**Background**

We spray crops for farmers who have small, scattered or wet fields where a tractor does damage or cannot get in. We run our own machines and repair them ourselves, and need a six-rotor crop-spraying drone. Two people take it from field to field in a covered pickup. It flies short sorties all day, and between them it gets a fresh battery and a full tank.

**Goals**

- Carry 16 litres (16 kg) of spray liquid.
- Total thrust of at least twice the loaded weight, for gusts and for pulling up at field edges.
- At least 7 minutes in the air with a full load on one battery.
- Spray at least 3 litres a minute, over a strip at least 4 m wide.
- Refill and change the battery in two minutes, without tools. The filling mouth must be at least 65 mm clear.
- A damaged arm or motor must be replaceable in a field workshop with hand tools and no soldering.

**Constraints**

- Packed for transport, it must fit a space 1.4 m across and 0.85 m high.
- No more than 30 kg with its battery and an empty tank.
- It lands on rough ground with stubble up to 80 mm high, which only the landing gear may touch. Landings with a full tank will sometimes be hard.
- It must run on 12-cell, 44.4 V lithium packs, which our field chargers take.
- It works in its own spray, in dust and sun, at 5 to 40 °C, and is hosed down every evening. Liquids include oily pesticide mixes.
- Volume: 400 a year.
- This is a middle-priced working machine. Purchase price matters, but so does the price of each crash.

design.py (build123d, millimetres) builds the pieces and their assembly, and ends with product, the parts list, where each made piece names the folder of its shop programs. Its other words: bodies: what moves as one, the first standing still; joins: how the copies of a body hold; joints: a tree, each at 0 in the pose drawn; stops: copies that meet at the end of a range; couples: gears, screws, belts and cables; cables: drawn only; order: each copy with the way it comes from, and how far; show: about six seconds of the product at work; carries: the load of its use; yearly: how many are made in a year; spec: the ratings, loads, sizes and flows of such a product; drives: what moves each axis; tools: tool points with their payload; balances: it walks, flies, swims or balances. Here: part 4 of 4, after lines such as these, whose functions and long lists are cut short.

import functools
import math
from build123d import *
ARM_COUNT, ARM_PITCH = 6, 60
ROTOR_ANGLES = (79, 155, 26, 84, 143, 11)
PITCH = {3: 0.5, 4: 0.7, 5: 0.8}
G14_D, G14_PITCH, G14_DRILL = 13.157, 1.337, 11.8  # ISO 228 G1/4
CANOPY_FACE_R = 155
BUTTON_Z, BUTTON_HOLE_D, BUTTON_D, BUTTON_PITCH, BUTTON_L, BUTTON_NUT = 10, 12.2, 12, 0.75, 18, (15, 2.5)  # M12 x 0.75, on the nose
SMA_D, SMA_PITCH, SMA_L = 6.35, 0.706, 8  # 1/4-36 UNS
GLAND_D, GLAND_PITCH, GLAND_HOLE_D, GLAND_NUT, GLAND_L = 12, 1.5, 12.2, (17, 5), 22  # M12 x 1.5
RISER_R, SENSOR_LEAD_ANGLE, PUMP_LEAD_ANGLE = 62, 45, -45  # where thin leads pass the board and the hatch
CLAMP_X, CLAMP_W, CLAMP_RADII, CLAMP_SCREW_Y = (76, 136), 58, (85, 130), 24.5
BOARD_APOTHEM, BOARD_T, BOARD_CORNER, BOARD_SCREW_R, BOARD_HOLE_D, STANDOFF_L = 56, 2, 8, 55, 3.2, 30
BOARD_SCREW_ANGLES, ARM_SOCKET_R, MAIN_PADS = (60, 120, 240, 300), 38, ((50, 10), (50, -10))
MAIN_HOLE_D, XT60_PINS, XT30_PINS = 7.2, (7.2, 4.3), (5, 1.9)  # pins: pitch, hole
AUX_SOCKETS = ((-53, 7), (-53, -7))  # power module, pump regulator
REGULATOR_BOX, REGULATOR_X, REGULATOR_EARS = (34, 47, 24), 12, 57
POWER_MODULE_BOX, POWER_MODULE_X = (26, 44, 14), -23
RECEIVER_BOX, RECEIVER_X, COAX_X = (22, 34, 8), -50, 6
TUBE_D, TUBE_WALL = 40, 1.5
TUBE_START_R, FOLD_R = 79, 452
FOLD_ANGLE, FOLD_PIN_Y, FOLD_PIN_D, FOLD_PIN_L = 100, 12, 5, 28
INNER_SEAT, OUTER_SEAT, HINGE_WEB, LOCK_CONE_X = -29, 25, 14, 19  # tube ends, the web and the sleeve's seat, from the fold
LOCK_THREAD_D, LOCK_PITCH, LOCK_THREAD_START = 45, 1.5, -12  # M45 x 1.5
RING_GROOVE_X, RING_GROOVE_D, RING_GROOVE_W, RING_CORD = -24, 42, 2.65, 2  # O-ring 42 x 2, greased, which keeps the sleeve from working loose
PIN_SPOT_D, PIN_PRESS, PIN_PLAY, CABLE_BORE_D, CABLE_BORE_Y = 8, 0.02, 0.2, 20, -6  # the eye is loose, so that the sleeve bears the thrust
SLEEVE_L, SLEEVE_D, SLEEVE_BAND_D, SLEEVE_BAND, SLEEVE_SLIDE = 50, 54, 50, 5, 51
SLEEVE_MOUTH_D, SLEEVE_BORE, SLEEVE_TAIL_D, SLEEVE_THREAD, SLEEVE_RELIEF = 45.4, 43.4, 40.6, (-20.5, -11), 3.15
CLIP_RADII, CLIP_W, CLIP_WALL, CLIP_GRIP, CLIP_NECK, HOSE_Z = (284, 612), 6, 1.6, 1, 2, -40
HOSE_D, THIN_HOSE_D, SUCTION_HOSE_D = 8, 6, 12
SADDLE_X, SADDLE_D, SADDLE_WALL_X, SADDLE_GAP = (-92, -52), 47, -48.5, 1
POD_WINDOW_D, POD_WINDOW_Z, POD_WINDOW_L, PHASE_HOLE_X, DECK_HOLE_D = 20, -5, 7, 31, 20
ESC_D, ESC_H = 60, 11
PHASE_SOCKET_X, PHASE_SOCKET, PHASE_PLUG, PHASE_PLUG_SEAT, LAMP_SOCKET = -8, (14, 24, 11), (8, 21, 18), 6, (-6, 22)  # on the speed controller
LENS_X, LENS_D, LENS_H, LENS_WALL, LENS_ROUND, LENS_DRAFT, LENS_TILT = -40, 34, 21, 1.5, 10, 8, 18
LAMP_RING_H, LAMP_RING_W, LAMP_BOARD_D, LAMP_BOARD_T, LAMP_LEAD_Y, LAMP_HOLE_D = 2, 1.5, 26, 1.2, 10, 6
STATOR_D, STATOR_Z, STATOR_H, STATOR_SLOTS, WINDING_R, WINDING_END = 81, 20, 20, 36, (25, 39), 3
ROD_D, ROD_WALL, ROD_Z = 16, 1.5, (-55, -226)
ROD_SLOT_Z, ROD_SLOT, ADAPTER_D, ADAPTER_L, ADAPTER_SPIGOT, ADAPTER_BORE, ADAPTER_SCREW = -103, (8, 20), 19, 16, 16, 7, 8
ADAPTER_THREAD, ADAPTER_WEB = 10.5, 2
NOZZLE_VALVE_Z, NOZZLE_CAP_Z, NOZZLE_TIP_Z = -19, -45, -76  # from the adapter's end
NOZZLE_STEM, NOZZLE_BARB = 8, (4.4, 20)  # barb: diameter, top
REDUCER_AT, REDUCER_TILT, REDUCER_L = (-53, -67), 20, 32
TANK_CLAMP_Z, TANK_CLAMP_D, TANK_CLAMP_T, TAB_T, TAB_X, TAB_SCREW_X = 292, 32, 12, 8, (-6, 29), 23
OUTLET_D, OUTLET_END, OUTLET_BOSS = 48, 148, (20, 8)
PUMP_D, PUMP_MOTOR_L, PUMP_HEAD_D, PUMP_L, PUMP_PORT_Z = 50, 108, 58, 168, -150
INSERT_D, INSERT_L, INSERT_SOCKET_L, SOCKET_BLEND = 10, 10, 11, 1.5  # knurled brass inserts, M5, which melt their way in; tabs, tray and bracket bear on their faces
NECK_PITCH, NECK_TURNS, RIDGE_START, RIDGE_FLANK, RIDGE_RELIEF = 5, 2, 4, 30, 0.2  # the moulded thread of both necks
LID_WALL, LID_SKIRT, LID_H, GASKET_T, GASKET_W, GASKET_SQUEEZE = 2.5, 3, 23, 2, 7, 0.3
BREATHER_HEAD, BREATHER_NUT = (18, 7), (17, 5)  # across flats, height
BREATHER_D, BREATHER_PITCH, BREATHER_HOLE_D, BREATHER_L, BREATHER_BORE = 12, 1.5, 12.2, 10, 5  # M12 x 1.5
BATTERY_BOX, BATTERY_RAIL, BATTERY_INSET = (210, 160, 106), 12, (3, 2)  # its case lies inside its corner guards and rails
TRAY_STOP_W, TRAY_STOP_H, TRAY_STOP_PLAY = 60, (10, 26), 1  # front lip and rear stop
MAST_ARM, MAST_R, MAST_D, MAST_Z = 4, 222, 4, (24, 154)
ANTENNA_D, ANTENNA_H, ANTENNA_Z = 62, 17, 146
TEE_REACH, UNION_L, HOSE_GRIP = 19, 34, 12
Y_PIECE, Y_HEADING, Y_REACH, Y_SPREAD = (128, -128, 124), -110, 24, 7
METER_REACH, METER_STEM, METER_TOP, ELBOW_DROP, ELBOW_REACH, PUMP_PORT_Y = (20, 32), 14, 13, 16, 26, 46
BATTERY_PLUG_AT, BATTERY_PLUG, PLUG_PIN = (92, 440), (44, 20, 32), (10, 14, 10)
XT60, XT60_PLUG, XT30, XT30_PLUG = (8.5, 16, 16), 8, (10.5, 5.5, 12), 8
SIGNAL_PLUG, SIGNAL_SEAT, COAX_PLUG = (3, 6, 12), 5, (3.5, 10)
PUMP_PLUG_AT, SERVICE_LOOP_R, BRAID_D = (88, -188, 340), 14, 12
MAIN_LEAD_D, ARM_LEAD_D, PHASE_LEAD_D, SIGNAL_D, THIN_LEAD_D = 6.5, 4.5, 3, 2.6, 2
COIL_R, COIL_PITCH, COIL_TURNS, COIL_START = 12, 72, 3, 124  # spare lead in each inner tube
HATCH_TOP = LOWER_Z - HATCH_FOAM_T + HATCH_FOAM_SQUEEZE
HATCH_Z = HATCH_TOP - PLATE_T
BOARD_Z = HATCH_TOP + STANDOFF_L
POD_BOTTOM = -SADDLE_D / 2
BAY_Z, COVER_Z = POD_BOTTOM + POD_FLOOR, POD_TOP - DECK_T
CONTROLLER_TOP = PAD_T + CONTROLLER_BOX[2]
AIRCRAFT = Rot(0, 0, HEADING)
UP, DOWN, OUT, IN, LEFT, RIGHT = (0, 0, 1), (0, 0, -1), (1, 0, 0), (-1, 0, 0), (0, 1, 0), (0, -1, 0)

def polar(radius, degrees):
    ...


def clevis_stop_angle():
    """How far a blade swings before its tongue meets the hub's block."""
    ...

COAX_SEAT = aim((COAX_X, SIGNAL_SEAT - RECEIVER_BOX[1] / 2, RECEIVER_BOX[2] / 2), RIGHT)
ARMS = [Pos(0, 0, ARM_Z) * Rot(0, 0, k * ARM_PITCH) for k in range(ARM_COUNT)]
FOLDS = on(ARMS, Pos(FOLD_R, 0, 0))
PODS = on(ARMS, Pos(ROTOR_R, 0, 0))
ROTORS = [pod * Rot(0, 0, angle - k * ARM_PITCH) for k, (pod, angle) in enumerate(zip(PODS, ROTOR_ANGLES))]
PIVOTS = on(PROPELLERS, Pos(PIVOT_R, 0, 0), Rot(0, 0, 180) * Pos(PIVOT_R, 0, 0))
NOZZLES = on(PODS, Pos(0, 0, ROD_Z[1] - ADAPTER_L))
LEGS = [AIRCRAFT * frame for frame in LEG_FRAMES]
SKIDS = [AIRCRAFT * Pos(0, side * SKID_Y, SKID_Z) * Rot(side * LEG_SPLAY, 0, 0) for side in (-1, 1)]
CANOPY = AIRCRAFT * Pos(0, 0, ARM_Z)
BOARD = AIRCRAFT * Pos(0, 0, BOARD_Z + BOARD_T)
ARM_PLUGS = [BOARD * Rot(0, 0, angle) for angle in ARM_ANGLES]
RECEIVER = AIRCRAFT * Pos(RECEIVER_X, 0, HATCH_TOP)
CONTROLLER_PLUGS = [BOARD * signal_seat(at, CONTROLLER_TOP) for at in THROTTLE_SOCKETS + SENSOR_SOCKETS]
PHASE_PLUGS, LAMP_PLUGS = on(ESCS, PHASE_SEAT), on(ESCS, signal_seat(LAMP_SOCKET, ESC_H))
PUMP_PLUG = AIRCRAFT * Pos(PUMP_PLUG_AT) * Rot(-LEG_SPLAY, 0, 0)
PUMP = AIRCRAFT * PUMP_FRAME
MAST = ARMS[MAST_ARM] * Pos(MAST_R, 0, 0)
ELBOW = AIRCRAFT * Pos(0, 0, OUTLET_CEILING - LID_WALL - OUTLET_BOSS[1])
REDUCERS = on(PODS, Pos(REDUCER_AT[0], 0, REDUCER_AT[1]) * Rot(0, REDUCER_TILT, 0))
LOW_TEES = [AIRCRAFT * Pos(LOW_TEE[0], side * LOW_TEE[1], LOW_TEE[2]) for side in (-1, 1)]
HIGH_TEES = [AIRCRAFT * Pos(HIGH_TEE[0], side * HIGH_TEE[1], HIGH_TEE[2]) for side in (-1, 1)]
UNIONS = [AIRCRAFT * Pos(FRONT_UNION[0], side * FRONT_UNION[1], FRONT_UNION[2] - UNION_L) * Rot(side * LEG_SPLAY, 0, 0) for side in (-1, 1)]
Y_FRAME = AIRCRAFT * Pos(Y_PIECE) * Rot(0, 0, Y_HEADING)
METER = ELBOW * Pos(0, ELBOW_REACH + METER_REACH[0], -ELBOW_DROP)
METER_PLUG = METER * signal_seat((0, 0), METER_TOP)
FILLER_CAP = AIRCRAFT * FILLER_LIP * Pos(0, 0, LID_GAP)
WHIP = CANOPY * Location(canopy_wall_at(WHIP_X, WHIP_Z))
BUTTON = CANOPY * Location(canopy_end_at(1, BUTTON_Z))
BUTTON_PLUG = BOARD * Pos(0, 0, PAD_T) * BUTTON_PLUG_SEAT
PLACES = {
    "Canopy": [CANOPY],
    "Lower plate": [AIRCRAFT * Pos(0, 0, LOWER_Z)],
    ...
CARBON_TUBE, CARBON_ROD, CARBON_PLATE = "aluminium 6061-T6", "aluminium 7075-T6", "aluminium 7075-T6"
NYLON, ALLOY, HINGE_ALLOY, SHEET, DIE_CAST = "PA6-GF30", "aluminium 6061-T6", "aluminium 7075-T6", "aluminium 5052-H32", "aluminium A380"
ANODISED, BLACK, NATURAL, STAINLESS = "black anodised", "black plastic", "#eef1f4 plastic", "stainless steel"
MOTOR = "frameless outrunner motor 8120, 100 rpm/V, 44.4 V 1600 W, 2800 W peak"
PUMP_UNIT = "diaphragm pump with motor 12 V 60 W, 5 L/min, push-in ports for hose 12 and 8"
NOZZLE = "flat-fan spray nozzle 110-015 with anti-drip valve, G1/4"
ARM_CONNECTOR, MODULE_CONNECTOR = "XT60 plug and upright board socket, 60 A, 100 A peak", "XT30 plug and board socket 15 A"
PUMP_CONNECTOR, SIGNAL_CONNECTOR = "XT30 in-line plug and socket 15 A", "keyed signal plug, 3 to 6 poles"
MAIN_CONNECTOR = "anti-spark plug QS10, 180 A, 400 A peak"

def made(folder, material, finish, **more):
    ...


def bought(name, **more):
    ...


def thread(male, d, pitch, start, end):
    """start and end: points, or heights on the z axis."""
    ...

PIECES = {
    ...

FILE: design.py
    "Canopy seal": bought("self-adhesive closed-cell EPDM foam strip 3 x 3", finish="black rubber", material="foam", grams=2),
    "Hatch gasket": made("hatch_gasket", "foam", "black rubber"),  # closed-cell EPDM, self-adhesive
    "Root clamp": made("root_clamp", ALLOY, ANODISED),
    "Clamp dowel": bought("ISO2338 4x8", finish=STAINLESS),
    "Root stop screw": bought("ISO4762 M4x12", finish=STAINLESS),
    "Top plate screw": bought("ISO7380 M4x10", finish=STAINLESS),
    "Lower plate screw": bought("ISO4762 M4x10", finish=STAINLESS),
    "Root pinch screw": bought("ISO4762 M4x30", finish=STAINLESS),
    "Root collar": made("root_collar", "rubber EPDM", "black rubber"),
    "Canopy bracket": made("canopy_bracket", SHEET, ANODISED),
    "Bracket screw": bought("ISO7380 M3x6", finish=STAINLESS),
    "Canopy screw": bought("ISO7380 M3x6", finish="blackened steel"),
    "Hatch nut": bought("CLINCH M3"),
    "Hatch screw": bought("ISO7380 M3x10", finish=STAINLESS),
    "Hatch grommet": bought("push-in rubber grommet 11 x 7 for a wall of 3", finish="black rubber", material="rubber EPDM", grams=1),
    "Cable gland": bought("GLAND M12", finish=BLACK),
    "Gland nut": bought("gland lock nut M12 x 1.5", finish=BLACK, material="PA6", grams=1, threads=[thread(False, GLAND_D, GLAND_PITCH, 0, GLAND_NUT[1])]),
    "Board standoff": bought("hexagon spacer M3 x 30, tapped at both ends", finish="aluminium", material="aluminium 6061-T6", grams=2, threads=[thread(False, 3, PITCH[3], 0, STANDOFF_L)]),
    "Standoff screw": bought("ISO7380 M3x8", finish=STAINLESS),
    "Power board": made("power_board", "FR4", "black"),
    "Board screw": bought("ISO7380 M3x6", finish=STAINLESS),
    "Arm socket": bought(ARM_CONNECTOR, finish="yellow plastic", material="PA6", grams=5),
    "Arm plug": bought(ARM_CONNECTOR, finish="yellow plastic", material="PA6", grams=4),
    "Module socket": bought(MODULE_CONNECTOR, finish="yellow plastic", material="PA6", grams=1),
    "Module plug": bought(MODULE_CONNECTOR, finish="yellow plastic", material="PA6", grams=1),
    "Damping pad": bought("self-adhesive damping foam pad 3 mm", finish="grey rubber", material="foam", grams=2),
    "Flight controller": bought("spraying flight controller 5 V 2 W with two inertial sensors and a barometer", finish="dark grey paint", material="aluminium 6061-T6", grams=60),
    "Controller plug": bought(SIGNAL_CONNECTOR, finish="white plastic", material="PA6", grams=0.5),
    "Power module": bought("potted power module 12S to 5 V 3 A", finish=BLACK, material="ABS", grams=30),
    "Pump regulator": bought("potted pump regulator 15-60 V to 12 V 6 A", finish=BLACK, material="ABS", grams=72),
    "Regulator screw": bought("ISO4762 M3x10", finish=STAINLESS),
    "Regulator nut": bought("ISO10511 M3", finish=STAINLESS),
    "Receiver": bought("radio receiver 2.4 GHz 5 V 0.5 W", finish=BLACK, material="ABS", grams=12),
    "Coax plug": bought("MMCX coaxial plug", finish="brass", material="brass C360", grams=0.7),
    "Whip antenna": bought("whip antenna 2.4 GHz with SMA bulkhead socket", finish=BLACK, material="ABS", grams=12, threads=[thread(True, SMA_D, SMA_PITCH, -SMA_L, 0)]),
    "Antenna nut": bought("SMA panel nut 1/4-36", finish="brass", material="brass C360", grams=0.5, threads=[thread(False, SMA_D, SMA_PITCH, 0, 2)]),
    "Arming button": bought("sealed momentary push button M12 x 0.75, with face seal and potted lead", finish=STAINLESS, material="stainless steel 316", grams=15, threads=[thread(True, BUTTON_D, BUTTON_PITCH, -BUTTON_L, 0)]),
    "Button nut": bought("panel nut M12 x 0.75", finish=STAINLESS, material="stainless steel 316", grams=1.6, threads=[thread(False, BUTTON_D, BUTTON_PITCH, 0, BUTTON_NUT[1])]),
    "Button plug": bought(SIGNAL_CONNECTOR, finish="white plastic", material="PA6", grams=0.5),
    "Inner tube": made("inner_tube", CARBON_TUBE, ANODISED),
    "Inner hinge": made("inner_hinge", HINGE_ALLOY, ANODISED, threads=[thread(True, LOCK_THREAD_D, LOCK_PITCH, (RING_GROOVE_X + RING_GROOVE_W, 0, 0), (LOCK_THREAD_START, 0, 0))]),
    "Outer hinge": made("outer_hinge", HINGE_ALLOY, ANODISED),
    "Fold pin": bought("hardened dowel pin ISO 8734 5 x 28", finish=STAINLESS, material="stainless steel 420", grams=4.3),
    "Lock ring": bought("ORING 42x2"),
    "Lock sleeve": made("lock_sleeve", ALLOY, ANODISED, threads=[thread(False, LOCK_THREAD_D, LOCK_PITCH, *SLEEVE_THREAD)]),
    "Outer tube": made("outer_tube", CARBON_TUBE, ANODISED),
    "Tube screw": bought("ISO10642 M3x5", finish=STAINLESS),
    "Hose clip": made("hose_clip", "TPU", BLACK, flexible=True),
    "Clip screw": bought("ISO7380 M3x10", finish=STAINLESS),
    "Clip nut": bought("ISO10511 M3", finish=STAINLESS),
    "Motor mount": made("motor_mount", DIE_CAST, "#17181a paint"),
    "Pod pin": bought("ISO2338 4x6", finish=STAINLESS),
    "Deck grommet": bought("push-in rubber grommet 11 x 7 for a wall of 4", finish="black rubber", material="rubber EPDM", grams=1),
    "Clamp cap": made("clamp_cap", DIE_CAST, "#17181a paint"),
    "Clamp cap screw": bought("ISO4762 M3x16", finish=STAINLESS),
    "Stator carrier": made("stator_carrier", ALLOY, ANODISED),
    "Carrier screw": bought("ISO4762 M3x10", finish=STAINLESS),
    "Bearing outer ring": bought("BEARING 6901"),
    "Bearing inner ring": bought("BEARING 6901"),
    "Bearing spacer": made("bearing_spacer", ALLOY, "aluminium"),
    "Stator": bought(MOTOR, finish="copper", material="electrical steel M270-35A", grams=330),
    "Magnet ring": bought(MOTOR, finish="#17181a paint", material="mild steel S235", grams=190),
    "Rotor cap": made("rotor_cap", ALLOY, ANODISED),
    "Motor shaft": made("motor_shaft", "stainless steel 303", "stainless steel"),
    "Preload washer": bought("crest-to-crest wave spring washer 12.2 x 15.6 x 0.25, 4 turns, free 3.5 mm, 24 N/mm, 35 N at 2 mm", finish=STAINLESS, material="stainless spring steel 301", grams=0.6, flexible=True),
    "Circlip": bought("circlip DIN 471 12 x 1", finish=STAINLESS, material="stainless spring steel 301", grams=0.6, flexible=True),
    "Pod cover": made("pod_cover", ALLOY, ANODISED),
    "Cover screw": bought("ISO4762 M3x10", finish=STAINLESS),
    "Speed controller": bought("potted field-oriented speed controller 12S 80 A, with 12 V lamp output", finish=BLACK, material="aluminium 6061-T6", grams=75),
    "Phase plug": bought("MR60 three-pole motor plug, 60 A, 100 A peak", finish="yellow plastic", material="PA6", grams=6),
    "Lamp plug": bought(SIGNAL_CONNECTOR, finish="white plastic", material="PA6", grams=0.5),
    "Lamp lens": made("lamp_lens", "PC", "#3cf08c plastic"),
    "Lamp board": made("lamp_board", "FR4", "green"),
    "Lamp bush": bought("silicone cable bush for a hole of 6 and a lead of 2", finish="grey rubber", material="silicone", grams=0.15),
    "Motor guard": made("guard", NYLON, BLACK),
    "Guard screw": bought("ISO4762 M3x25", finish=STAINLESS),
    "Propeller hub": made("propeller_hub", ALLOY, ANODISED),
    "Hub screw": bought("ISO4762 M3x10", finish=STAINLESS),
    "Propeller plate": made("propeller_plate", ALLOY, ANODISED),
    "Pivot screw": bought("ISO4762 M5x25", finish=STAINLESS),
    "Pivot bush": made("pivot_bush", "stainless steel 303", STAINLESS),
    "Blade washer": bought("steel-backed PTFE thrust washer 8.2 x 22 x 0.5", finish=BLACK, material="PTFE", grams=1),
    "Drag washer": bought("crest-to-crest wave spring washer 13 x 18 x 0.25, 2 turns, free 1.6 mm, 54 N/mm, 43 N at 0.8 mm", finish=STAINLESS, material="stainless spring steel 301", grams=0.5, flexible=True),
    "Blade CCW": made("blade_ccw", NYLON, "#39414d plastic"),
    "Blade CW": made("blade_cw", NYLON, "#39414d plastic"),
    "Rod socket": made("rod_socket", ALLOY, ANODISED),
    "Rod socket screw": bought("ISO4762 M3x10", finish=STAINLESS),
    "Drop rod": made("drop_rod", CARBON_TUBE, ANODISED),
    "Nozzle adapter": made("nozzle_adapter", ALLOY, ANODISED, threads=[thread(False, G14_D, G14_PITCH, -ADAPTER_L, ADAPTER_THREAD - ADAPTER_L)]),
    "Adapter screw": bought("ISO7380 M3x4", finish=STAINLESS),
    "Nozzle body": bought(NOZZLE, finish=BLACK, material="acetal (POM)", grams=24, threads=[thread(True, G14_D, G14_PITCH, 0, NOZZLE_STEM)]),
    "Nozzle cap": bought(NOZZLE, finish="#19b884 plastic", material="acetal (POM)", grams=7),
    "Nozzle tip": bought(NOZZLE, finish="#19b884 plastic", material="acetal (POM)", grams=2),
    "Hose reducer": bought("push-in hose reducer 8-6", finish=BLACK, material="acetal (POM)", grams=6),
    "Leg socket": made("leg_socket", ALLOY, ANODISED),
    "Leg socket screw": bought("ISO7380 M4x10", finish=STAINLESS),
    "Leg": made("leg", CARBON_TUBE, ANODISED),
    "Leg bolt": bought("ISO4762 M4x40", finish=STAINLESS),
    "Leg nut": bought("ISO10511 M4", finish=STAINLESS),
    "Leg tee": made("leg_tee", NYLON, BLACK),
    "Tee screw": bought("ISO4762 M3x16", finish=STAINLESS),
    "Tee nut": bought("ISO10511 M3", finish=STAINLESS),
    "Skid screw": bought("TAPPING 2.9x9.5", finish=STAINLESS),
    "Skid": made("skid", ALLOY, "aluminium"),
    "Foam sleeve": made("foam_sleeve", "foam", "#2c3034 rubber"),
    "Skid plug": made("skid_plug", "rubber EPDM", "black rubber"),
    "Tank clamp": made("tank_clamp", ALLOY, ANODISED),
    "Tank clamp screw": bought("ISO4762 M3x12", finish=STAINLESS),
    "Tank": made("tank", "HDPE", NATURAL),
    "Tank insert": bought("knurled brass heat-set insert M5 x 10, knurl 10.4 for a hole of 10", finish="brass", material="brass C360", grams=5, threads=[thread(False, 5, PITCH[5], -INSERT_L, 0)]),
    "Tank screw": bought("ISO4762 M5x16", finish=STAINLESS),
    "Tray screw": bought("ISO7380 M5x12", finish=STAINLESS),
    "Pump bracket screw": bought("ISO7380 M5x10", finish=STAINLESS),
    "Filler cap": made("filler_cap", "PP", "#1490e0 plastic"),
    "Vent valve": bought("tank breather with check valve and face seal, M12 x 1.5, opens at 5 mbar", finish="white plastic", material="PP", grams=3, threads=[thread(True, BREATHER_D, BREATHER_PITCH, -BREATHER_L, 0)]),
    "Vent nut": bought("plastic lock nut M12 x 1.5", finish="white plastic", material="PP", grams=1, threads=[thread(False, BREATHER_D, BREATHER_PITCH, 0, BREATHER_NUT[1])]),
    "Filler gasket": made("filler_gasket", "rubber FKM", "black rubber"),
    "Outlet cap": made("outlet_cap", "PP", "white plastic", threads=[thread(False, G14_D, G14_PITCH, 0, LID_WALL + OUTLET_BOSS[1])]),
    "Outlet gasket": made("outlet_gasket", "rubber FKM", "black rubber"),
    "Strainer": bought("suction strainer 50 mesh, G1/4", finish=STAINLESS, material="stainless steel 316", grams=14, threads=[thread(True, G14_D, G14_PITCH, -4, 0)]),
    "Tank elbow": bought("push-in hose elbow 12, G1/4 with face seal", finish=BLACK, material="acetal (POM)", grams=22, threads=[thread(True, G14_D, G14_PITCH, 0, 5.5)]),
    "Pump bracket": made("pump_bracket", SHEET, ANODISED),
    "Pump": bought(PUMP_UNIT, finish=BLACK, material="PP", grams=430),
    "Pump rotor": bought(PUMP_UNIT, finish="copper", material="copper", grams=170),
    "Pump screw": bought("ISO4762 M4x14", finish=STAINLESS),
    "Pump nut": bought("ISO10511 M4", finish=STAINLESS),
    "Flow meter": bought("Hall flow meter 5 V, with stem and push-in port for hose 12", finish="white plastic", material="acetal (POM)", grams=40),
    "Meter plug": bought(SIGNAL_CONNECTOR, finish="white plastic", material="PA6", grams=0.5),
    "Pump socket": bought(PUMP_CONNECTOR, finish="red plastic", material="PA6", grams=1),
    "Pump plug": bought(PUMP_CONNECTOR, finish="red plastic", material="PA6", grams=1),
    "Y piece": bought("push-in hose Y piece 8", finish=BLACK, material="acetal (POM)", grams=12),
    "Hose tee": bought("push-in hose tee 8", finish=BLACK, material="acetal (POM)", grams=11),
    "Hose union": bought("push-in hose union 8", finish=BLACK, material="acetal (POM)", grams=7),
    "Battery tray": made("battery_tray", SHEET, "aluminium"),
    "Battery cheek": made("battery_cheek", SHEET, ANODISED),
    "Grip pad": bought("self-adhesive non-slip silicone strip 20 x 1", finish="black rubber", material="silicone", grams=4),
    "Battery": bought("lithium polymer battery 12S 44.4 V 22 Ah 25C with protection board, thermistor and QS10 socket", finish="#a9abae plastic", material="PC-ABS V0", grams=5800),
    "Battery strap": bought("hook-and-loop strap 25 mm", finish="black fabric", material="fabric", grams=20, flexible=True),
    "Battery plug": bought(MAIN_CONNECTOR, finish=BLACK, material="PA6", grams=30),
    "Plug pin": bought(MAIN_CONNECTOR, finish="brass", material="brass C360", grams=10),
    "Mast clamp": made("mast_clamp", ALLOY, ANODISED),
    "Mast clamp screw": bought("ISO4762 M3x12", finish=STAINLESS),
    "Mast": made("mast", CARBON_ROD, ANODISED),
    "Mast screw": bought("ISO7380 M3x5", finish=STAINLESS),
    "GNSS antenna": bought("GNSS antenna and compass 5 V 0.5 W", finish="white plastic", material="ASA", grams=45),
}


def every(*names):
    return [f"{name}-{n + 1}" for name in names for n in range(len(PLACES[name]))]


def share(k, *names, among=ARM_COUNT):
    """The copies of these pieces that belong to arm, leg or skid k."""
    return [copy for name in names for each in [len(PLACES[name]) // among] for copy in every(name)[k * each:(k + 1) * each]]


def place_of(copy):
    name, _, number = copy.rpartition("-")
    return PLACES[name][int(number) - 1]


def point(frame, at=(0, 0, 0)):
    return [round(v, 3) for v in (frame * Pos(*at)).position]


def heading(frame, way=UP):
    return [round(v, 6) for v in (frame * Pos(*way)).position - frame.position]


def pairs(first, second, how):
    """Joins each copy of the piece that there are more of to its share of the other."""
    a, b = every(first), every(second)
    count = max(len(a), len(b))
    return [[a[n * len(a) // count], b[n * len(b) // count], how] for n in range(count)]


BLADES = [f"Blade {'CW' if n // 2 % 2 else 'CCW'}-{n // 4 * 2 + n % 2 + 1}" for n in range(len(PIVOTS))]

# ======== Bodies, joins and joints

OUTER_ARM = ("Outer hinge", "Outer tube", "Motor mount", "Pod pin", "Deck grommet", "Clamp cap", "Clamp cap screw", "Stator carrier", "Carrier screw", "Bearing outer ring", "Bearing spacer", "Stator", "Pod cover", "Cover screw",
             "Speed controller", "Phase plug", "Lamp plug", "Lamp lens", "Lamp board", "Lamp bush", "Motor guard", "Guard screw", "Rod socket", "Rod socket screw", "Drop rod", "Nozzle adapter", "Adapter screw", "Nozzle body", "Nozzle cap",
             "Nozzle tip", "Hose reducer")
ROTOR = ("Magnet ring", "Rotor cap", "Motor shaft", "Preload washer", "Circlip", "Bearing inner ring", "Propeller hub", "Hub screw", "Propeller plate", "Pivot screw", "Pivot bush", "Blade washer", "Drag washer")
BODIES = {"frame": every("Lower plate"), "pump rotor": every("Pump rotor"), "filler cap": every("Filler cap", "Filler gasket", "Vent valve", "Vent nut")}
JOINTS, STOPS, COUPLES, DRIVES = [], [], [], []
SLEEVE_TURNS = SLEEVE_SLIDE / LOCK_PITCH * 360
SLEEVE_TRAVEL = CLIP_RADII[1] - CLIP_W / 2 - FOLD_R - SLEEVE_L / 2
BLADE_FOLD = round(clevis_stop_angle(), 1)


def parked(k, turns=0):
    """A propeller stowed for folding: its hub across the arm, both blades swung in along it."""
    return {f"rotor {k + 1}": (k * ARM_PITCH + 270 - ROTOR_ANGLES[k]) % 360 - 180 + 360 * turns, f"blade {k + 1}a": 90, f"blade {k + 1}b": -90}


for k in range(ARM_COUNT):
    n = k + 1
    BODIES[f"arm {n}"] = share(k, *OUTER_ARM) + share(k, "Tube screw", "Hose clip", "Clip screw", "Clip nut")[1::2]
    BODIES[f"sleeve {n}"] = share(k, "Lock sleeve")
    BODIES[f"rotor {n}"] = share(k, *ROTOR)
    JOINTS += [
        {"name": f"fold {n}", "type": "hinge", "on": "frame", "moves": f"arm {n}", "at": point(FOLDS[k], (0, FOLD_PIN_Y, 0)), "axis": UP, "range": [0, FOLD_ANGLE], "after": {f"lock {n}.turn": SLEEVE_TURNS, **parked(k), **parked((k + 1) % ARM_COUNT)}},
        {"name": f"lock {n}", "type": "turn-slide", "on": f"arm {n}", "moves": f"sleeve {n}", "at": point(FOLDS[k]), "axis": heading(FOLDS[k], OUT), "range": [0, SLEEVE_TRAVEL]},
        {"name": f"rotor {n}", "type": "hinge", "on": f"arm {n}", "moves": f"rotor {n}", "at": point(PODS[k], (0, 0, STATOR_Z)), "axis": UP}]
    STOPS += [{"joint": f"fold {n}", "at": at, "between": share(k, "Inner hinge", "Outer hinge")} for at in (0, FOLD_ANGLE)]
    STOPS += [{"joint": f"lock {n}.slide", "at": at, "between": [f"Lock sleeve-{n}", stop]} for at, stop in ((0, f"Outer hinge-{n}"), (SLEEVE_TRAVEL, f"Hose clip-{2 * n}"))]
    COUPLES += [{"follows": f"lock {n}.slide", "drive": f"lock {n}.turn", "ratio": LOCK_PITCH / 360, "between": share(k, "Lock sleeve", "Inner hinge")}]
    DRIVES += [{"joint": f"rotor {n}", "by": share(k, "Stator", "Magnet ring"), "rated": 3.5, "peak": 6, "speed": 4000 * 6}]
    for m, letter in enumerate("ab"):
        blade, name = BLADES[2 * k + m], f"blade {n}{letter}"
        BODIES[name] = [blade]
        JOINTS += [{"name": name, "type": "hinge", "on": f"rotor {n}", "moves": name, "at": point(place_of(blade)), "axis": UP, "range": [-BLADE_FOLD, BLADE_FOLD], "holds_by": [share(k, "Blade washer")[2 * m + 1], blade]}]
        STOPS += [{"joint": name, "at": at, "between": [blade, f"Propeller hub-{n}"]} for at in (-BLADE_FOLD, BLADE_FOLD)]
JOINTS += [{"name": "pump", "type": "hinge", "on": "frame", "moves": "pump rotor", "at": point(PUMP), "axis": heading(PUMP)},
           {"name": "filler", "type": "screw", "on": "frame", "moves": "filler cap", "at": point(place_of("Filler cap-1")), "axis": UP, "pitch": NECK_PITCH, "range": [0, 360 * LID_H / NECK_PITCH], "comes_out": True}]
DRIVES += [{"joint": "pump", "by": every("Pump", "Pump rotor"), "rated": 0.15, "peak": 0.18, "speed": 3000 * 6}]  # at 5 A, and at the regulator's limit of 6 A

JOINS = [join for first, second, how in (
    ("Hatch nut", "Lower plate", "press"), ("Hatch grommet", "Hatch", "snap"), ("Deck grommet", "Pod cover", "snap"), ("Arm socket", "Power board", "solder"), ("Module socket", "Power board", "solder"),
    ("Damping pad", "Power board", "glue"), ("Flight controller", "Damping pad", "glue"), ("Power module", "Hatch", "glue"), ("Receiver", "Hatch", "glue"), ("Root collar", "Canopy", "press"),
    ("Flow meter", "Tank elbow", "press"), ("Root clamp", "Inner tube", "clamp"), ("Inner hinge", "Inner tube", "glue"), ("Outer hinge", "Outer tube", "glue"), ("Fold pin", "Inner hinge", "press"),
    ("Motor mount", "Outer tube", "clamp"), ("Clamp cap", "Outer tube", "clamp"), ("Bearing outer ring", "Stator carrier", "press"), ("Bearing inner ring", "Motor shaft", "glue"),
    ("Stator", "Stator carrier", "glue"), ("Magnet ring", "Rotor cap", "glue"), ("Motor shaft", "Rotor cap", "press"), ("Circlip", "Motor shaft", "snap"), ("Speed controller", "Motor mount", "glue"),
    ("Lamp lens", "Motor mount", "glue"), ("Lamp board", "Motor mount", "glue"), ("Lamp bush", "Motor mount", "press"), ("Drop rod", "Rod socket", "glue"), ("Nozzle adapter", "Drop rod", "glue"),
    ("Leg socket", "Leg", "clamp"), ("Leg tee", "Leg", "clamp"), ("Tank clamp", "Leg", "clamp"), ("Foam sleeve", "Skid", "press"),
    ("Skid plug", "Skid", "press"), ("Tank insert", "Tank", "press"), ("Outlet gasket", "Outlet cap", "press"),
    ("Filler gasket", "Filler cap", "press"), ("Grip pad", "Battery tray", "glue"), ("Plug pin", "Battery", "press"), ("Battery strap", "Battery cheek", "tie"),
    ("Canopy seal", "Lower plate", "glue"), ("Hatch gasket", "Hatch", "glue"), ("Clamp dowel", "Root clamp", "press"), ("Pod pin", "Motor mount", "press"),
    ("Controller plug", "Flight controller", "press"), ("Coax plug", "Receiver", "press"), ("Button plug", "Flight controller", "press"), ("Phase plug", "Speed controller", "press"), ("Lamp plug", "Speed controller", "press"), ("Meter plug", "Flow meter", "press"),
    ("Mast", "Mast clamp", "glue"), ("GNSS antenna", "Mast", "glue")) for join in pairs(first, second, how)]
JOINS += [[clip, tube_copy, "clamp"] for k in range(ARM_COUNT) for clip, tube_copy in zip(share(k, "Hose clip"), share(k, "Inner tube", "Outer tube"))]
JOINS += [["Mast clamp-1", f"Inner tube-{MAST_ARM + 1}", "clamp"]]

# ======== Leads and hoses
# Main rail: 12S pack, 44.4 V, 110 A in loaded hover and 380 A for seconds at peak torque. Anti-spark plug (the hard stop), two 8 AWG leads in glands, power board.
# Rotors 1 to 6, 18 A each in hover and 63 A at most: upright XT60 socket, two 12 AWG leads through the arm, in braid at the fold, 80 A speed controller, MR60 plug, three phase leads, stator.
#   No brake or encoder, and no fuse, which could stop a rotor in flight.
# Lamps: 12 V, 30 mA from a socket on each speed controller, by a two-core lead.
# 5 V rail, 3 A: fuse, XT30 socket, power module, flight controller, which feeds and reads the receiver, the GNSS antenna, the flow meter and the arming button,
#   and sends a throttle lead to each speed controller and to the pump regulator, each on a keyed plug in its top. The transmitter disarms the drives through it. It arms them only after a press of the arming button.
# 12 V rail, 6 A: fuse, XT30 socket, pump regulator, two leads down the right front leg, in-line plug, pump.
# Liquid: strainer, elbow, flow meter, pump, Y piece, two tees a side, 8 mm hose under each arm, reducer, 6 mm hose inside the rod, nozzle.

RED, DARK, GREY, HOSE = "red rubber", "black rubber", "dark grey rubber", "#e6e8ee plastic"


def at(frame, where, way=None, body="frame"):
    return body, Vector(point(frame, where)), way and Vector(heading(frame, way)).normalized()


def via(*where):
    return at(AIRCRAFT, where)


def cable(d, finish, *stations):
    """Where a station gives no direction, the cable runs smoothly through it."""
    through = []
    for n, (body, where, way) in enumerate(stations):
        way = way or ((stations[n + 1][1] - where).normalized() + (where - stations[n - 1][1]).normalized()).normalized()
        through.append([body, [round(v, 2) for v in where], [round(v, 4) for v in way]])
    return {"d": d, "finish": finish, "through": through}


def into(tee, port):
    """A hose's last stretch, pushed into a port of a tee."""
    reach = TEE_REACH + 3 * (port == DOWN)
    return [at(tee, tuple(Vector(port) * depth), tuple(-Vector(port))) for depth in (reach, reach - HOSE_GRIP)]


def backward(stations):
    return [(body, where, -way) for body, where, way in reversed(stations)]


def out_of(tee, port):
    return backward(into(tee, port))


def coil(frame, start, pitch, turns):
    """Spare lead, wound loosely round the frame's x axis."""
    return [at(frame, (start + pitch * n / 4, *polar(COIL_R, 90 + 90 * n)), (pitch, *polar(2 * math.pi * COIL_R, 180 + 90 * n))) for n in range(4 * turns + 1)]


def through_the_arm(k, lane, y, z):
    """From the inner tube's mouth to the speed controller. The coil gives 97 mm, of which the fold takes 31."""
    outer, bore_y = f"arm {k + 1}", CABLE_BORE_Y + y
    return [*coil(ARMS[k], COIL_START + 7 * lane, COIL_PITCH, COIL_TURNS), at(FOLDS[k], (-60, bore_y, z), OUT),
            at(FOLDS[k], (-HINGE_WEB - 6, bore_y, z), OUT), at(FOLDS[k], (HINGE_WEB + 6, bore_y, z), OUT, outer), at(PODS[k], (SADDLE_X[1], y, z + POD_WINDOW_Z), OUT, outer), at(PODS[k], (-ESC_D / 2, y, BAY_Z + ESC_H / 2 + z), OUT, outer)]


def service_loop(k, y):
    """Over the board's edge, and down into the arm. The loop rises into the canopy as the hatch is closed, and lets it down 90 mm, where a hand reaches the plugs."""
    top, r = XT60[2] + XT60_PLUG, SERVICE_LOOP_R
    return [at(ARM_PLUGS[k], (ARM_SOCKET_R + r, y, top + r), OUT), at(ARM_PLUGS[k], (ARM_SOCKET_R + 2 * r, y, top), DOWN), at(ARMS[k], (ARM_SOCKET_R + 3 * r, y, 7), OUT)]


def from_plug(plug, y=0, length=SIGNAL_PLUG[2], body="frame"):
    return at(plug, (0, y, length), UP, body)


def to_plug(*plug):
    return backward([from_plug(*plug)])[0]


def under_the_arm(k):
    """From the inner clip, through the outer one, to the reducer."""
    outer = f"arm {k + 1}"
    return [at(ARMS[k], (CLIP_RADII[0], 0, HOSE_Z), OUT), at(FOLDS[k], (-50, FOLD_PIN_Y / 2, HOSE_Z - 3), OUT), at(FOLDS[k], (50, FOLD_PIN_Y / 2, HOSE_Z - 3), OUT, outer),
            at(ARMS[k], (CLIP_RADII[1], 0, HOSE_Z), OUT, outer), at(PODS[k], (-140, 0, HOSE_Z - 4), None, outer), at(REDUCERS[k], (-REDUCER_L / 2, 0, 0), OUT, outer)]


CABLES = []
GNSS_PLUG, SUPPLY_PLUG, RECEIVER_PLUG, FLOW_PLUG, REGULATOR_PLUG = CONTROLLER_PLUGS[ARM_COUNT:]
for k in range(ARM_COUNT):
    pod, outer = PODS[k], f"arm {k + 1}"
    CABLES += [cable(ARM_LEAD_D, finish, from_plug(PLACES["Arm plug"][k], y, XT60_PLUG), *service_loop(k, y), *through_the_arm(k, 1 + side, side * 2.6, -2))
               for finish, side in ((RED, 1), (DARK, -1)) for y in [side * XT60_PINS[0] / 2]]
    CABLES += [cable(SIGNAL_D, GREY, from_plug(CONTROLLER_PLUGS[k]), at(ARM_PLUGS[k], (32, -7, CONTROLLER_TOP + 19), (1, -0.3, 0)), *service_loop(k, -10), *through_the_arm(k, 1, 0, 3))]
    CABLES += [cable(BRAID_D, "black fabric", *(at(FOLDS[k], (x, CABLE_BORE_Y, 0), OUT, outer if x > 0 else "frame") for x in (-60, -HINGE_WEB - 6, HINGE_WEB + 6, 60)))]
    CABLES += [cable(PHASE_LEAD_D, DARK, from_plug(PHASE_PLUGS[k], 4 * y, PHASE_PLUG[2], outer), *(at(pod, (PHASE_HOLE_X + x, y, z), UP, outer) for z in (COVER_Z - 1, STATOR_Z - WINDING_END)))
               for x, y in (polar(1.8, 120 * n) for n in range(3))]
    CABLES += [cable(THIN_LEAD_D, GREY, from_plug(LAMP_PLUGS[k], body=outer), at(pod, (-16, 21, 3), IN, outer), *(at(pod, (LENS_X, LAMP_LEAD_Y, z), DOWN, outer) for z in (BAY_Z + 2, POD_BOTTOM)))]
    CABLES += [cable(THIN_HOSE_D, HOSE, at(REDUCERS[k], (REDUCER_L / 2, 0, 0), OUT, outer), at(pod, (-ROD_D / 2 + 1, 0, ROD_SLOT_Z), (1, 0, -1.5), outer), at(pod, (0, 0, ROD_SLOT_Z - 30), DOWN, outer),
                     at(NOZZLES[k], (0, 0, NOZZLE_BARB[1]), DOWN, outer))]

for n, (side, front, middle, rear) in enumerate(((-1, 5, 4, 3), (1, 0, 1, 2))):
    CABLES += [
        cable(HOSE_D, HOSE, *out_of(LOW_TEES[n], OUT), via(45, side * 166, 196), via(92, side * 186, 245), via(92, side * 184, 330), at(UNIONS[n], (0, 0, -UNION_L / 2), UP)),
        cable(HOSE_D, HOSE, at(UNIONS[n], (0, 0, UNION_L / 2), UP), via(116, side * 126, 533), at(ARMS[front], (215, 0, HOSE_Z - 14)), *under_the_arm(front)),
        cable(HOSE_D, HOSE, *out_of(LOW_TEES[n], IN), via(-96, side * 176, 236), via(-94, side * 182, 330), via(-96, side * 140, 445), *into(HIGH_TEES[n], DOWN)),
        cable(HOSE_D, HOSE, *out_of(HIGH_TEES[n], OUT), via(-28, side * 108, 528), at(ARMS[middle], (190, 0, HOSE_Z - 8), OUT), *under_the_arm(middle)),
        cable(HOSE_D, HOSE, *out_of(HIGH_TEES[n], IN), at(ARMS[rear], (215, 0, HOSE_Z - 22)), *under_the_arm(rear))]


def on_board(x, y, z, way):
    return at(BOARD, (x, y, z), way)


def riser(angle, plug):
    """Up past the edge of the power board, and over the arms' leads to a plug in the flight controller."""
    frame = BOARD * Rot(0, 0, angle)
    return [at(frame, (RISER_R, 0, -8), UP), at(frame, (RISER_R, 0, 30), UP), at(frame, (RISER_R - 13, 0, 43), IN), at(frame, (34, 0, 43), IN), to_plug(plug)]


def through_the_hatch(angle, across=0):
    """Downward through a grommet."""
    return [at(AIRCRAFT * Rot(0, 0, angle), (RISER_R, across, z), DOWN) for z in (HATCH_TOP + 5, HATCH_Z - 8)]


def module_feed(socket, across, end, height):
    """From a fused socket, round the board's rear corner, to a module on the hatch."""
    x, y, top, low = socket[0], socket[1] + across, XT30[2] + XT30_PLUG, HATCH_TOP + height - BOARD_Z - BOARD_T
    return [on_board(x, y, top, UP), on_board(x - 7.5, y, top + 7.5, IN), on_board(x - 15, y, top, DOWN), on_board(x - 15, y, low + 8, DOWN), on_board(x - 7, y, low, OUT), on_board(end, y, low, OUT)]


PAIR = ((RED, -1), (DARK, 1))
CABLES += [
    cable(SUCTION_HOSE_D, HOSE, at(METER, (0, METER_REACH[1], 0), LEFT), at(AIRCRAFT, (72, 124, 120), OUT), at(PUMP, (0, PUMP_PORT_Y, PUMP_PORT_Z), RIGHT)),
    cable(HOSE_D, HOSE, at(PUMP, (0, -PUMP_PORT_Y, PUMP_PORT_Z), RIGHT), at(Y_FRAME, (-Y_REACH, 0, 0), OUT)),
    cable(HOSE_D, HOSE, at(Y_FRAME, (Y_REACH, 0, -Y_SPREAD), OUT), via(70, -195, 116), via(-10, -182, 122), *into(LOW_TEES[0], DOWN)),
    cable(HOSE_D, HOSE, at(Y_FRAME, (Y_REACH, 0, Y_SPREAD), OUT), via(72, -188, 132), via(12, -168, 146), via(-22, -112, 158), via(-52, -20, 136), via(-48, 100, 128), *into(LOW_TEES[1], DOWN)),

    *(cable(MAIN_LEAD_D, finish, at(AIRCRAFT, (BATTERY_PLUG_AT[0], BATTERY_BOX[1] / 2 + BATTERY_PLUG[2], BATTERY_PLUG_AT[1] + side * PLUG_PIN[2]), LEFT), via(106, 152 - 5 * side, 468), via(104, 104, 504 - 5 * side),
            via(x + 18, y + 44, 508 - 5 * side), at(AIRCRAFT, (x, y, HATCH_Z - GLAND_L), UP), at(AIRCRAFT, (x, y, BOARD_Z), UP)) for (finish, side), (x, y) in zip(PAIR, MAIN_PADS)),
    *(cable(SIGNAL_D, finish, at(AIRCRAFT, (REGULATOR_X + 10 + shift, -REGULATOR_BOX[1] / 2, HATCH_TOP + 19), (1, -1, 0)), *through_the_hatch(PUMP_LEAD_ANGLE, shift),
            via(112, -100, 515 + shift), via(102 + shift, -152, 460), at(PUMP_PLUG, (side * XT30_PINS[0] / 2, 0, XT30[2]), DOWN)) for finish, side in PAIR for shift in [1.5 * side]),
    *(cable(SIGNAL_D, finish, at(PUMP_PLUG, (side * XT30_PINS[0] / 2, 0, -XT30_PLUG), DOWN), via(88 + shift, -204, 236), via(128, -164, 196 + shift), via(160, -80, 196 + shift),
            at(PUMP, (-12, -36 + shift, -20), UP), at(PUMP, (-14, -18 + 2 * shift, 14), LEFT), at(PUMP, (-14, 2 * shift, 0), DOWN)) for finish, side in PAIR for shift in [1.5 * side]),
    *(cable(THIN_LEAD_D, finish, *module_feed(AUX_SOCKETS[0], 1.2 * side, POWER_MODULE_X - POWER_MODULE_BOX[0] / 2, 11)) for finish, side in PAIR),
    *(cable(THIN_LEAD_D, finish, *module_feed(AUX_SOCKETS[1], 1.2 * side, REGULATOR_X - REGULATOR_BOX[0] / 2, 18)) for finish, side in PAIR),
    cable(SIGNAL_D, GREY, at(AIRCRAFT, (POWER_MODULE_X - 4, POWER_MODULE_BOX[1] / 2, HATCH_TOP + 7), (-1, 1.3, 0)), *riser(135, SUPPLY_PLUG)),
    cable(SIGNAL_D, GREY, at(AIRCRAFT, (REGULATOR_X + REGULATOR_BOX[0] / 2, -18, HATCH_TOP + 12), OUT), *riser(-15, REGULATOR_PLUG)),
    cable(SIGNAL_D, GREY, *backward(riser(SENSOR_LEAD_ANGLE, FLOW_PLUG)), *through_the_hatch(SENSOR_LEAD_ANGLE), via(124, 96, 524), via(122, 172, 450), via(82, 206, 290), via(82, 196, 190), via(44, 104, 156),
          to_plug(METER_PLUG)),
    cable(SIGNAL_D, GREY, at(RECEIVER, (-4, -RECEIVER_BOX[1] / 2, RECEIVER_BOX[2] / 2), RIGHT), *riser(-135, RECEIVER_PLUG)),
    cable(THIN_LEAD_D, DARK, at(WHIP, (0, 0, -SMA_L), DOWN), *coil(CANOPY * Rot(0, 0, 120), -120, 16, 1), via(42, -70, 596), via(8, -58, 584), via(-14, -40, 579), via(-34, -35, 575),
          to_plug(RECEIVER * COAX_SEAT, 0, COAX_PLUG[1])),
    cable(THIN_LEAD_D, GREY, at(BUTTON, (0, 0, -BUTTON_L), DOWN), *coil(CANOPY * Rot(0, 0, 180), -110, 16, 1), on_board(56, 0, 11, IN), to_plug(BUTTON_PLUG)),
    cable(SIGNAL_D, DARK, at(MAST, (*polar(ANTENNA_D / 2, -60), ANTENNA_Z + 9), (*polar(1, -60), 0)), at(MAST, (*polar(42, -60), ANTENNA_Z - 14), DOWN), at(MAST, (-4, -7, 86)), at(MAST, (-24, 0, 34)),
          *(at(ARMS[MAST_ARM], (CANOPY_FACE_R + x, 0, TUBE_D / 2 + 1.4), IN) for x in (6, -3)), at(ARMS[MAST_ARM], (CLAMP_RADII[1] + 5, 0, 32.5), IN),
          *(at(ARMS[MAST_ARM], (*polar(r, angle), 35)) for r, angle in ((106, -20), (98, -55), (80, -84))), on_board(-36, 0, CONTROLLER_TOP + 20, OUT), to_plug(GNSS_PLUG))]


# ======== Order of assembly
# Every metal thread but the sleeves' takes medium threadlocker; the sleeves' threads, cones and O-rings are greased. The M3 screws of the clamps are drawn to 0.6 N m, the screws in the tank's inserts to 2, the leg bolts to 2.5, the pivot screws to 4.5.
# The hose clips' screws are drawn only until the neck is shut; their lock nuts keep them so.
# The phase leads' contacts are snapped into their plug once they are through the deck. The plugs in the hub are mated with the hatch lowered.
# The inserts are pressed hot into the tank's sockets. For transport, the folded arms are strapped together.

def put(copies, frame, way, travel, **more):
    return {"put": copies, "from": heading(frame, way), "travel": travel, **more}


def driven(copies, travel=45):
    """Screws, nuts and inserts come along their own axes; those that are parallel share a step."""
    steps = {}
    for copy in copies:
        steps.setdefault(tuple(heading(place_of(copy))), []).append(copy)
    return [{"put": names, "from": way, "travel": travel} for way, names in steps.items()]


def group(name, first, *steps):
    return {"group": name, "steps": [{"put": first}, *steps]}


def arm_steps(k):
    n, arm = k + 1, ARMS[k]
    mine = functools.partial(share, k)
    outer_rings, inner_rings = mine("Bearing outer ring"), mine("Bearing inner ring")
    mast = [put(["@mast"], arm, IN, 170), *driven(every("Mast clamp screw"))] if k == MAST_ARM else []
    return [
        group(f"bell {n}", mine("Rotor cap"), put(mine("Motor shaft"), arm, UP, 60), put(mine("Magnet ring"), arm, DOWN, 50)),
        group(f"motor {n}", mine("Stator carrier"), put([outer_rings[0], inner_rings[0]], arm, DOWN, 40), put(mine("Bearing spacer"), arm, DOWN, 35), put([outer_rings[1], inner_rings[1]], arm, DOWN, 15),
              put(mine("Stator"), arm, UP, 35), put(mine("Preload washer"), arm, UP, 10), put([f"@bell {n}"], arm, UP, 50), put(mine("Circlip"), arm, DOWN, 10)),
        group(f"rod {n}", mine("Drop rod"), put(mine("Rod socket"), arm, UP, 45), put(mine("Nozzle adapter"), arm, DOWN, 25), *driven(mine("Adapter screw"))),
        group(f"cover {n}", mine("Pod cover"), put(mine("Deck grommet"), arm, UP, 15), put([f"@motor {n}"], arm, UP, 30), *driven(mine("Carrier screw"))),
        group(f"controller {n}", mine("Speed controller"), *driven(mine("Phase plug", "Lamp plug"), 10)),
        group(f"pod {n}", mine("Motor mount"), *driven(mine("Pod pin", "Lamp bush")), put(mine("Lamp board"), arm, DOWN, 15), put(mine("Lamp lens"), arm, DOWN, 15),
              put([f"@controller {n}"], arm, UP, 50), put([f"@cover {n}"], arm, UP, 30), *driven(mine("Cover screw")),
              put([f"@rod {n}"], arm, DOWN, 30), *driven(mine("Rod socket screw"), 230), put(mine("Motor guard"), arm, OUT, 70), *driven(mine("Guard screw")),
              put(mine("Nozzle body", "Nozzle cap", "Nozzle tip"), arm, DOWN, 20)),
        group(f"arm {n}", mine("Inner hinge"), put(mine("Outer hinge"), arm, OUT, 25), *driven(mine("Fold pin")), put(mine("Lock ring"), arm, OUT, 100), put(mine("Inner tube"), arm, IN, 60),
              put(mine("Outer tube"), arm, OUT, 60), *driven(mine("Tube screw")), put(mine("Lock sleeve"), arm, OUT, 350), put(mine("Hose clip")[:1], arm, IN, 220), put(mine("Hose clip")[1:], arm, OUT, 170),
              *driven(mine("Clip screw")), *driven(mine("Clip nut"), 12), *mast,
              put([f"@pod {n}"], arm, DOWN, 90), put(mine("Clamp cap"), arm, UP, 70), *driven(mine("Clamp cap screw")), put(mine("Hose reducer"), arm, IN, 30)),
        put([f"@arm {n}"], arm, OUT, 100)]


def skid_steps(k):
    mine, skid = functools.partial(share, k, among=2), SKIDS[k]
    foam, tees = mine("Foam sleeve"), mine("Leg tee")
    return [group(f"skid {k + 1}", mine("Skid"), put(foam[:1], skid, OUT, 300), put(tees[:1], skid, OUT, 200), put(tees[1:], skid, IN, 200), *driven(mine("Skid screw")), put(foam[1:2], skid, IN, 110),
                  put(foam[2:], skid, OUT, 110), *driven(mine("Skid plug"))),
            put([f"@skid {k + 1}"], skid, DOWN, 50), *driven(mine("Tee screw")), *driven(mine("Tee nut"), 12)]


def propeller_steps(k):
    mine, rotor = functools.partial(share, k), ROTORS[k]
    washers = mine("Blade washer")
    return [put(mine("Propeller hub"), rotor, UP, 20), *driven(mine("Hub screw")), *driven(mine("Pivot bush")), put(washers[::2], rotor, UP, 20), put(BLADES[2 * k:2 * k + 2], rotor, UP, 30),
            put(washers[1::2], rotor, UP, 20), *driven(mine("Drag washer")), put(mine("Propeller plate"), rotor, UP, 20), *driven(mine("Pivot screw"))]


def lowered(*names, travel=40):
    return [put(every(name), AIRCRAFT, UP, travel) for name in names]


ORDER = [
    {"put": every("Lower plate")}, *driven(every("Hatch nut")), put(every("Leg socket"), AIRCRAFT, DOWN, 30), *driven(every("Leg socket screw")), *lowered("Canopy bracket"), *driven(every("Bracket screw")),
    *(step for k in range(ARM_COUNT) for step in (group(f"clamp {k + 1}", share(k, "Root clamp"), *driven(share(k, "Clamp dowel"), 12)), put([f"@clamp {k + 1}"], AIRCRAFT, UP, 40))),
    *driven(every("Lower plate screw")), *lowered("Canopy seal", travel=70),
    *lowered("Top plate"), *driven(every("Top plate screw")),
    group("canopy", every("Canopy"), *driven(every("Root collar", "Whip antenna", "Antenna nut", "Arming button", "Button nut"))), put(["@canopy"], AIRCRAFT, UP, 130), *driven(every("Canopy screw")),
    group("mast", every("Mast clamp"), *lowered("Mast", "GNSS antenna"), *driven(every("Mast screw"))),
    *(step for k in range(ARM_COUNT) for step in arm_steps(k)), *driven(every("Root stop screw")), *driven(every("Root pinch screw")),
    group("electronics", every("Power board"), *(put(share(k, "Arm socket", "Arm plug"), AIRCRAFT, UP, 20) for k in range(ARM_COUNT)),
          *(put(share(k, "Module socket", "Module plug", among=2), AIRCRAFT, UP, 20) for k in range(2)), *lowered("Damping pad", "Flight controller", "Controller plug"), *driven(every("Button plug"), 8)),
    group("hatch", every("Hatch"), *driven(every("Hatch grommet", "Cable gland"), 15), *driven(every("Gland nut"), 15), *lowered("Hatch gasket", "Pump regulator", "Power module", "Receiver"), *driven(every("Coax plug"), 8),
          *driven(every("Regulator screw")), *driven(every("Regulator nut")), *lowered("Board standoff"), *driven(every("Standoff screw")), put(["@electronics"], AIRCRAFT, UP, 20), *driven(every("Board screw"))),
    put(["@hatch"], AIRCRAFT, DOWN, 80), *driven(every("Hatch screw")),
    *(put(share(k, "Leg", among=2), SKIDS[k], DOWN, 50) for k in range(2)),
    *(step for k in range(4) for step in (put(share(k, "Leg bolt", among=4), LEGS[k], OUT, 45), put(share(k, "Leg nut", among=4), LEGS[k], IN, 12))),
    group("outlet", every("Outlet cap"), *lowered("Outlet gasket", "Strainer"), put(every("Tank elbow"), AIRCRAFT, DOWN, 20)),
    group("pump", every("Pump bracket"), put(every("Pump", "Pump rotor"), PUMP, OUT, 70), *driven(every("Pump screw")), *driven(every("Pump nut"), 12)),
    group("tank", every("Tank"), *driven(every("Tank insert"), 15), put(["@outlet"], AIRCRAFT, DOWN, 60, lead=NECK_PITCH, at=point(ELBOW)), *lowered("Battery tray", "Battery cheek"), *driven(every("Tray screw")),
          *lowered("Grip pad"), put(["@pump"], PUMP, OUT, 70), *driven(every("Pump bracket screw"))),
    put(["@tank"], AIRCRAFT, DOWN, 470),
    *(put(share(k, "Tank clamp", among=2), SKIDS[k], DOWN, 300) for k in range(2)), *driven(every("Tank screw")), *driven(every("Tank clamp screw"), 20),
    *(step for k in range(2) for step in skid_steps(k)),
    put(every("Flow meter"), AIRCRAFT, LEFT, 30), *driven(every("Meter plug"), 8), put(every("Pump socket", "Pump plug"), AIRCRAFT, OUT, 200),
    put(every("Y piece"), AIRCRAFT, OUT, 200), put(every("Hose tee")[2:], AIRCRAFT, IN, 300),
    put(every("Hose tee")[:2], AIRCRAFT, DOWN, 220), *(put([union], AIRCRAFT, way, 200) for union, way in zip(every("Hose union"), (RIGHT, LEFT))),
    group("filler cap", every("Filler cap"), put(every("Filler gasket"), AIRCRAFT, DOWN, 30), *driven(every("Vent valve"), 15), *driven(every("Vent nut"), 30)),
    put(["@filler cap"], AIRCRAFT, UP, 30, lead=NECK_PITCH, at=point(FILLER_CAP)),
    {"put": every("Battery"), "path": [[0, 0, TRAY_STOP_H[0]], point(AIRCRAFT, (300, 0, 0))]}, {"put": every("Battery strap"), "in_place": "threaded"}, put(every("Battery plug", "Plug pin"), AIRCRAFT, LEFT, 20),
    *(step for k in range(ARM_COUNT) for step in propeller_steps(k))]


def spin(turns, pump):
    return {"pump": 360 * pump, **{f"rotor {k + 1}": 360 * turns * (-1) ** k for k in range(ARM_COUNT)}}


SHOW_TURNS = 5
MAX_THRUST = 150  # N a rotor, on a full pack
STOWED = {joint: value for k in range(ARM_COUNT) for joint, value in {**parked(k, (SHOW_TURNS + 1) * (-1) ** k), f"lock {k + 1}.turn": SLEEVE_TURNS}.items()}
product = {
    "name": "Agricultural spraying hexacopter, 16 L",
    "yearly": 400,
    "pieces": PIECES,
    "bodies": BODIES,
    "joins": JOINS,
    "joints": JOINTS,
    "stops": STOPS,
    "couples": COUPLES,
    "drives": DRIVES,
    "tools": [{"on": "Tank-1", "at": [0, 0, TANK_CLAMP_Z], "payload_kg": 16}],
    "balances": True,
    "cables": CABLES,
    "order": ORDER,
    "show": [{"move": spin(1, 0), "seconds": 1.5}, {"light": True, "move": spin(SHOW_TURNS, SHOW_TURNS), "seconds": 2.5, "steady": True},
             {"move": STOWED, "seconds": 1}, {"move": {f"fold {k + 1}": FOLD_ANGLE for k in range(ARM_COUNT)}, "seconds": 1.5}],
    "carries": [{"on": ["Tank-1"], "newtons": 160}],
    "spec": {
        "grams": 23000,
        "volts": 44.4,
        "watts": 4900,
        "loads": [{"on": hub, "newtons": MAX_THRUST, "way": UP} for hub in every("Propeller hub")],
        "flows": [{"of": "water", "bar": 3, "in": point(ELBOW), "out": point(nozzle, (0, 0, NOZZLE_TIP_Z + 1)), "bore": 1} for nozzle in NOZZLES[:1]],
    },
}
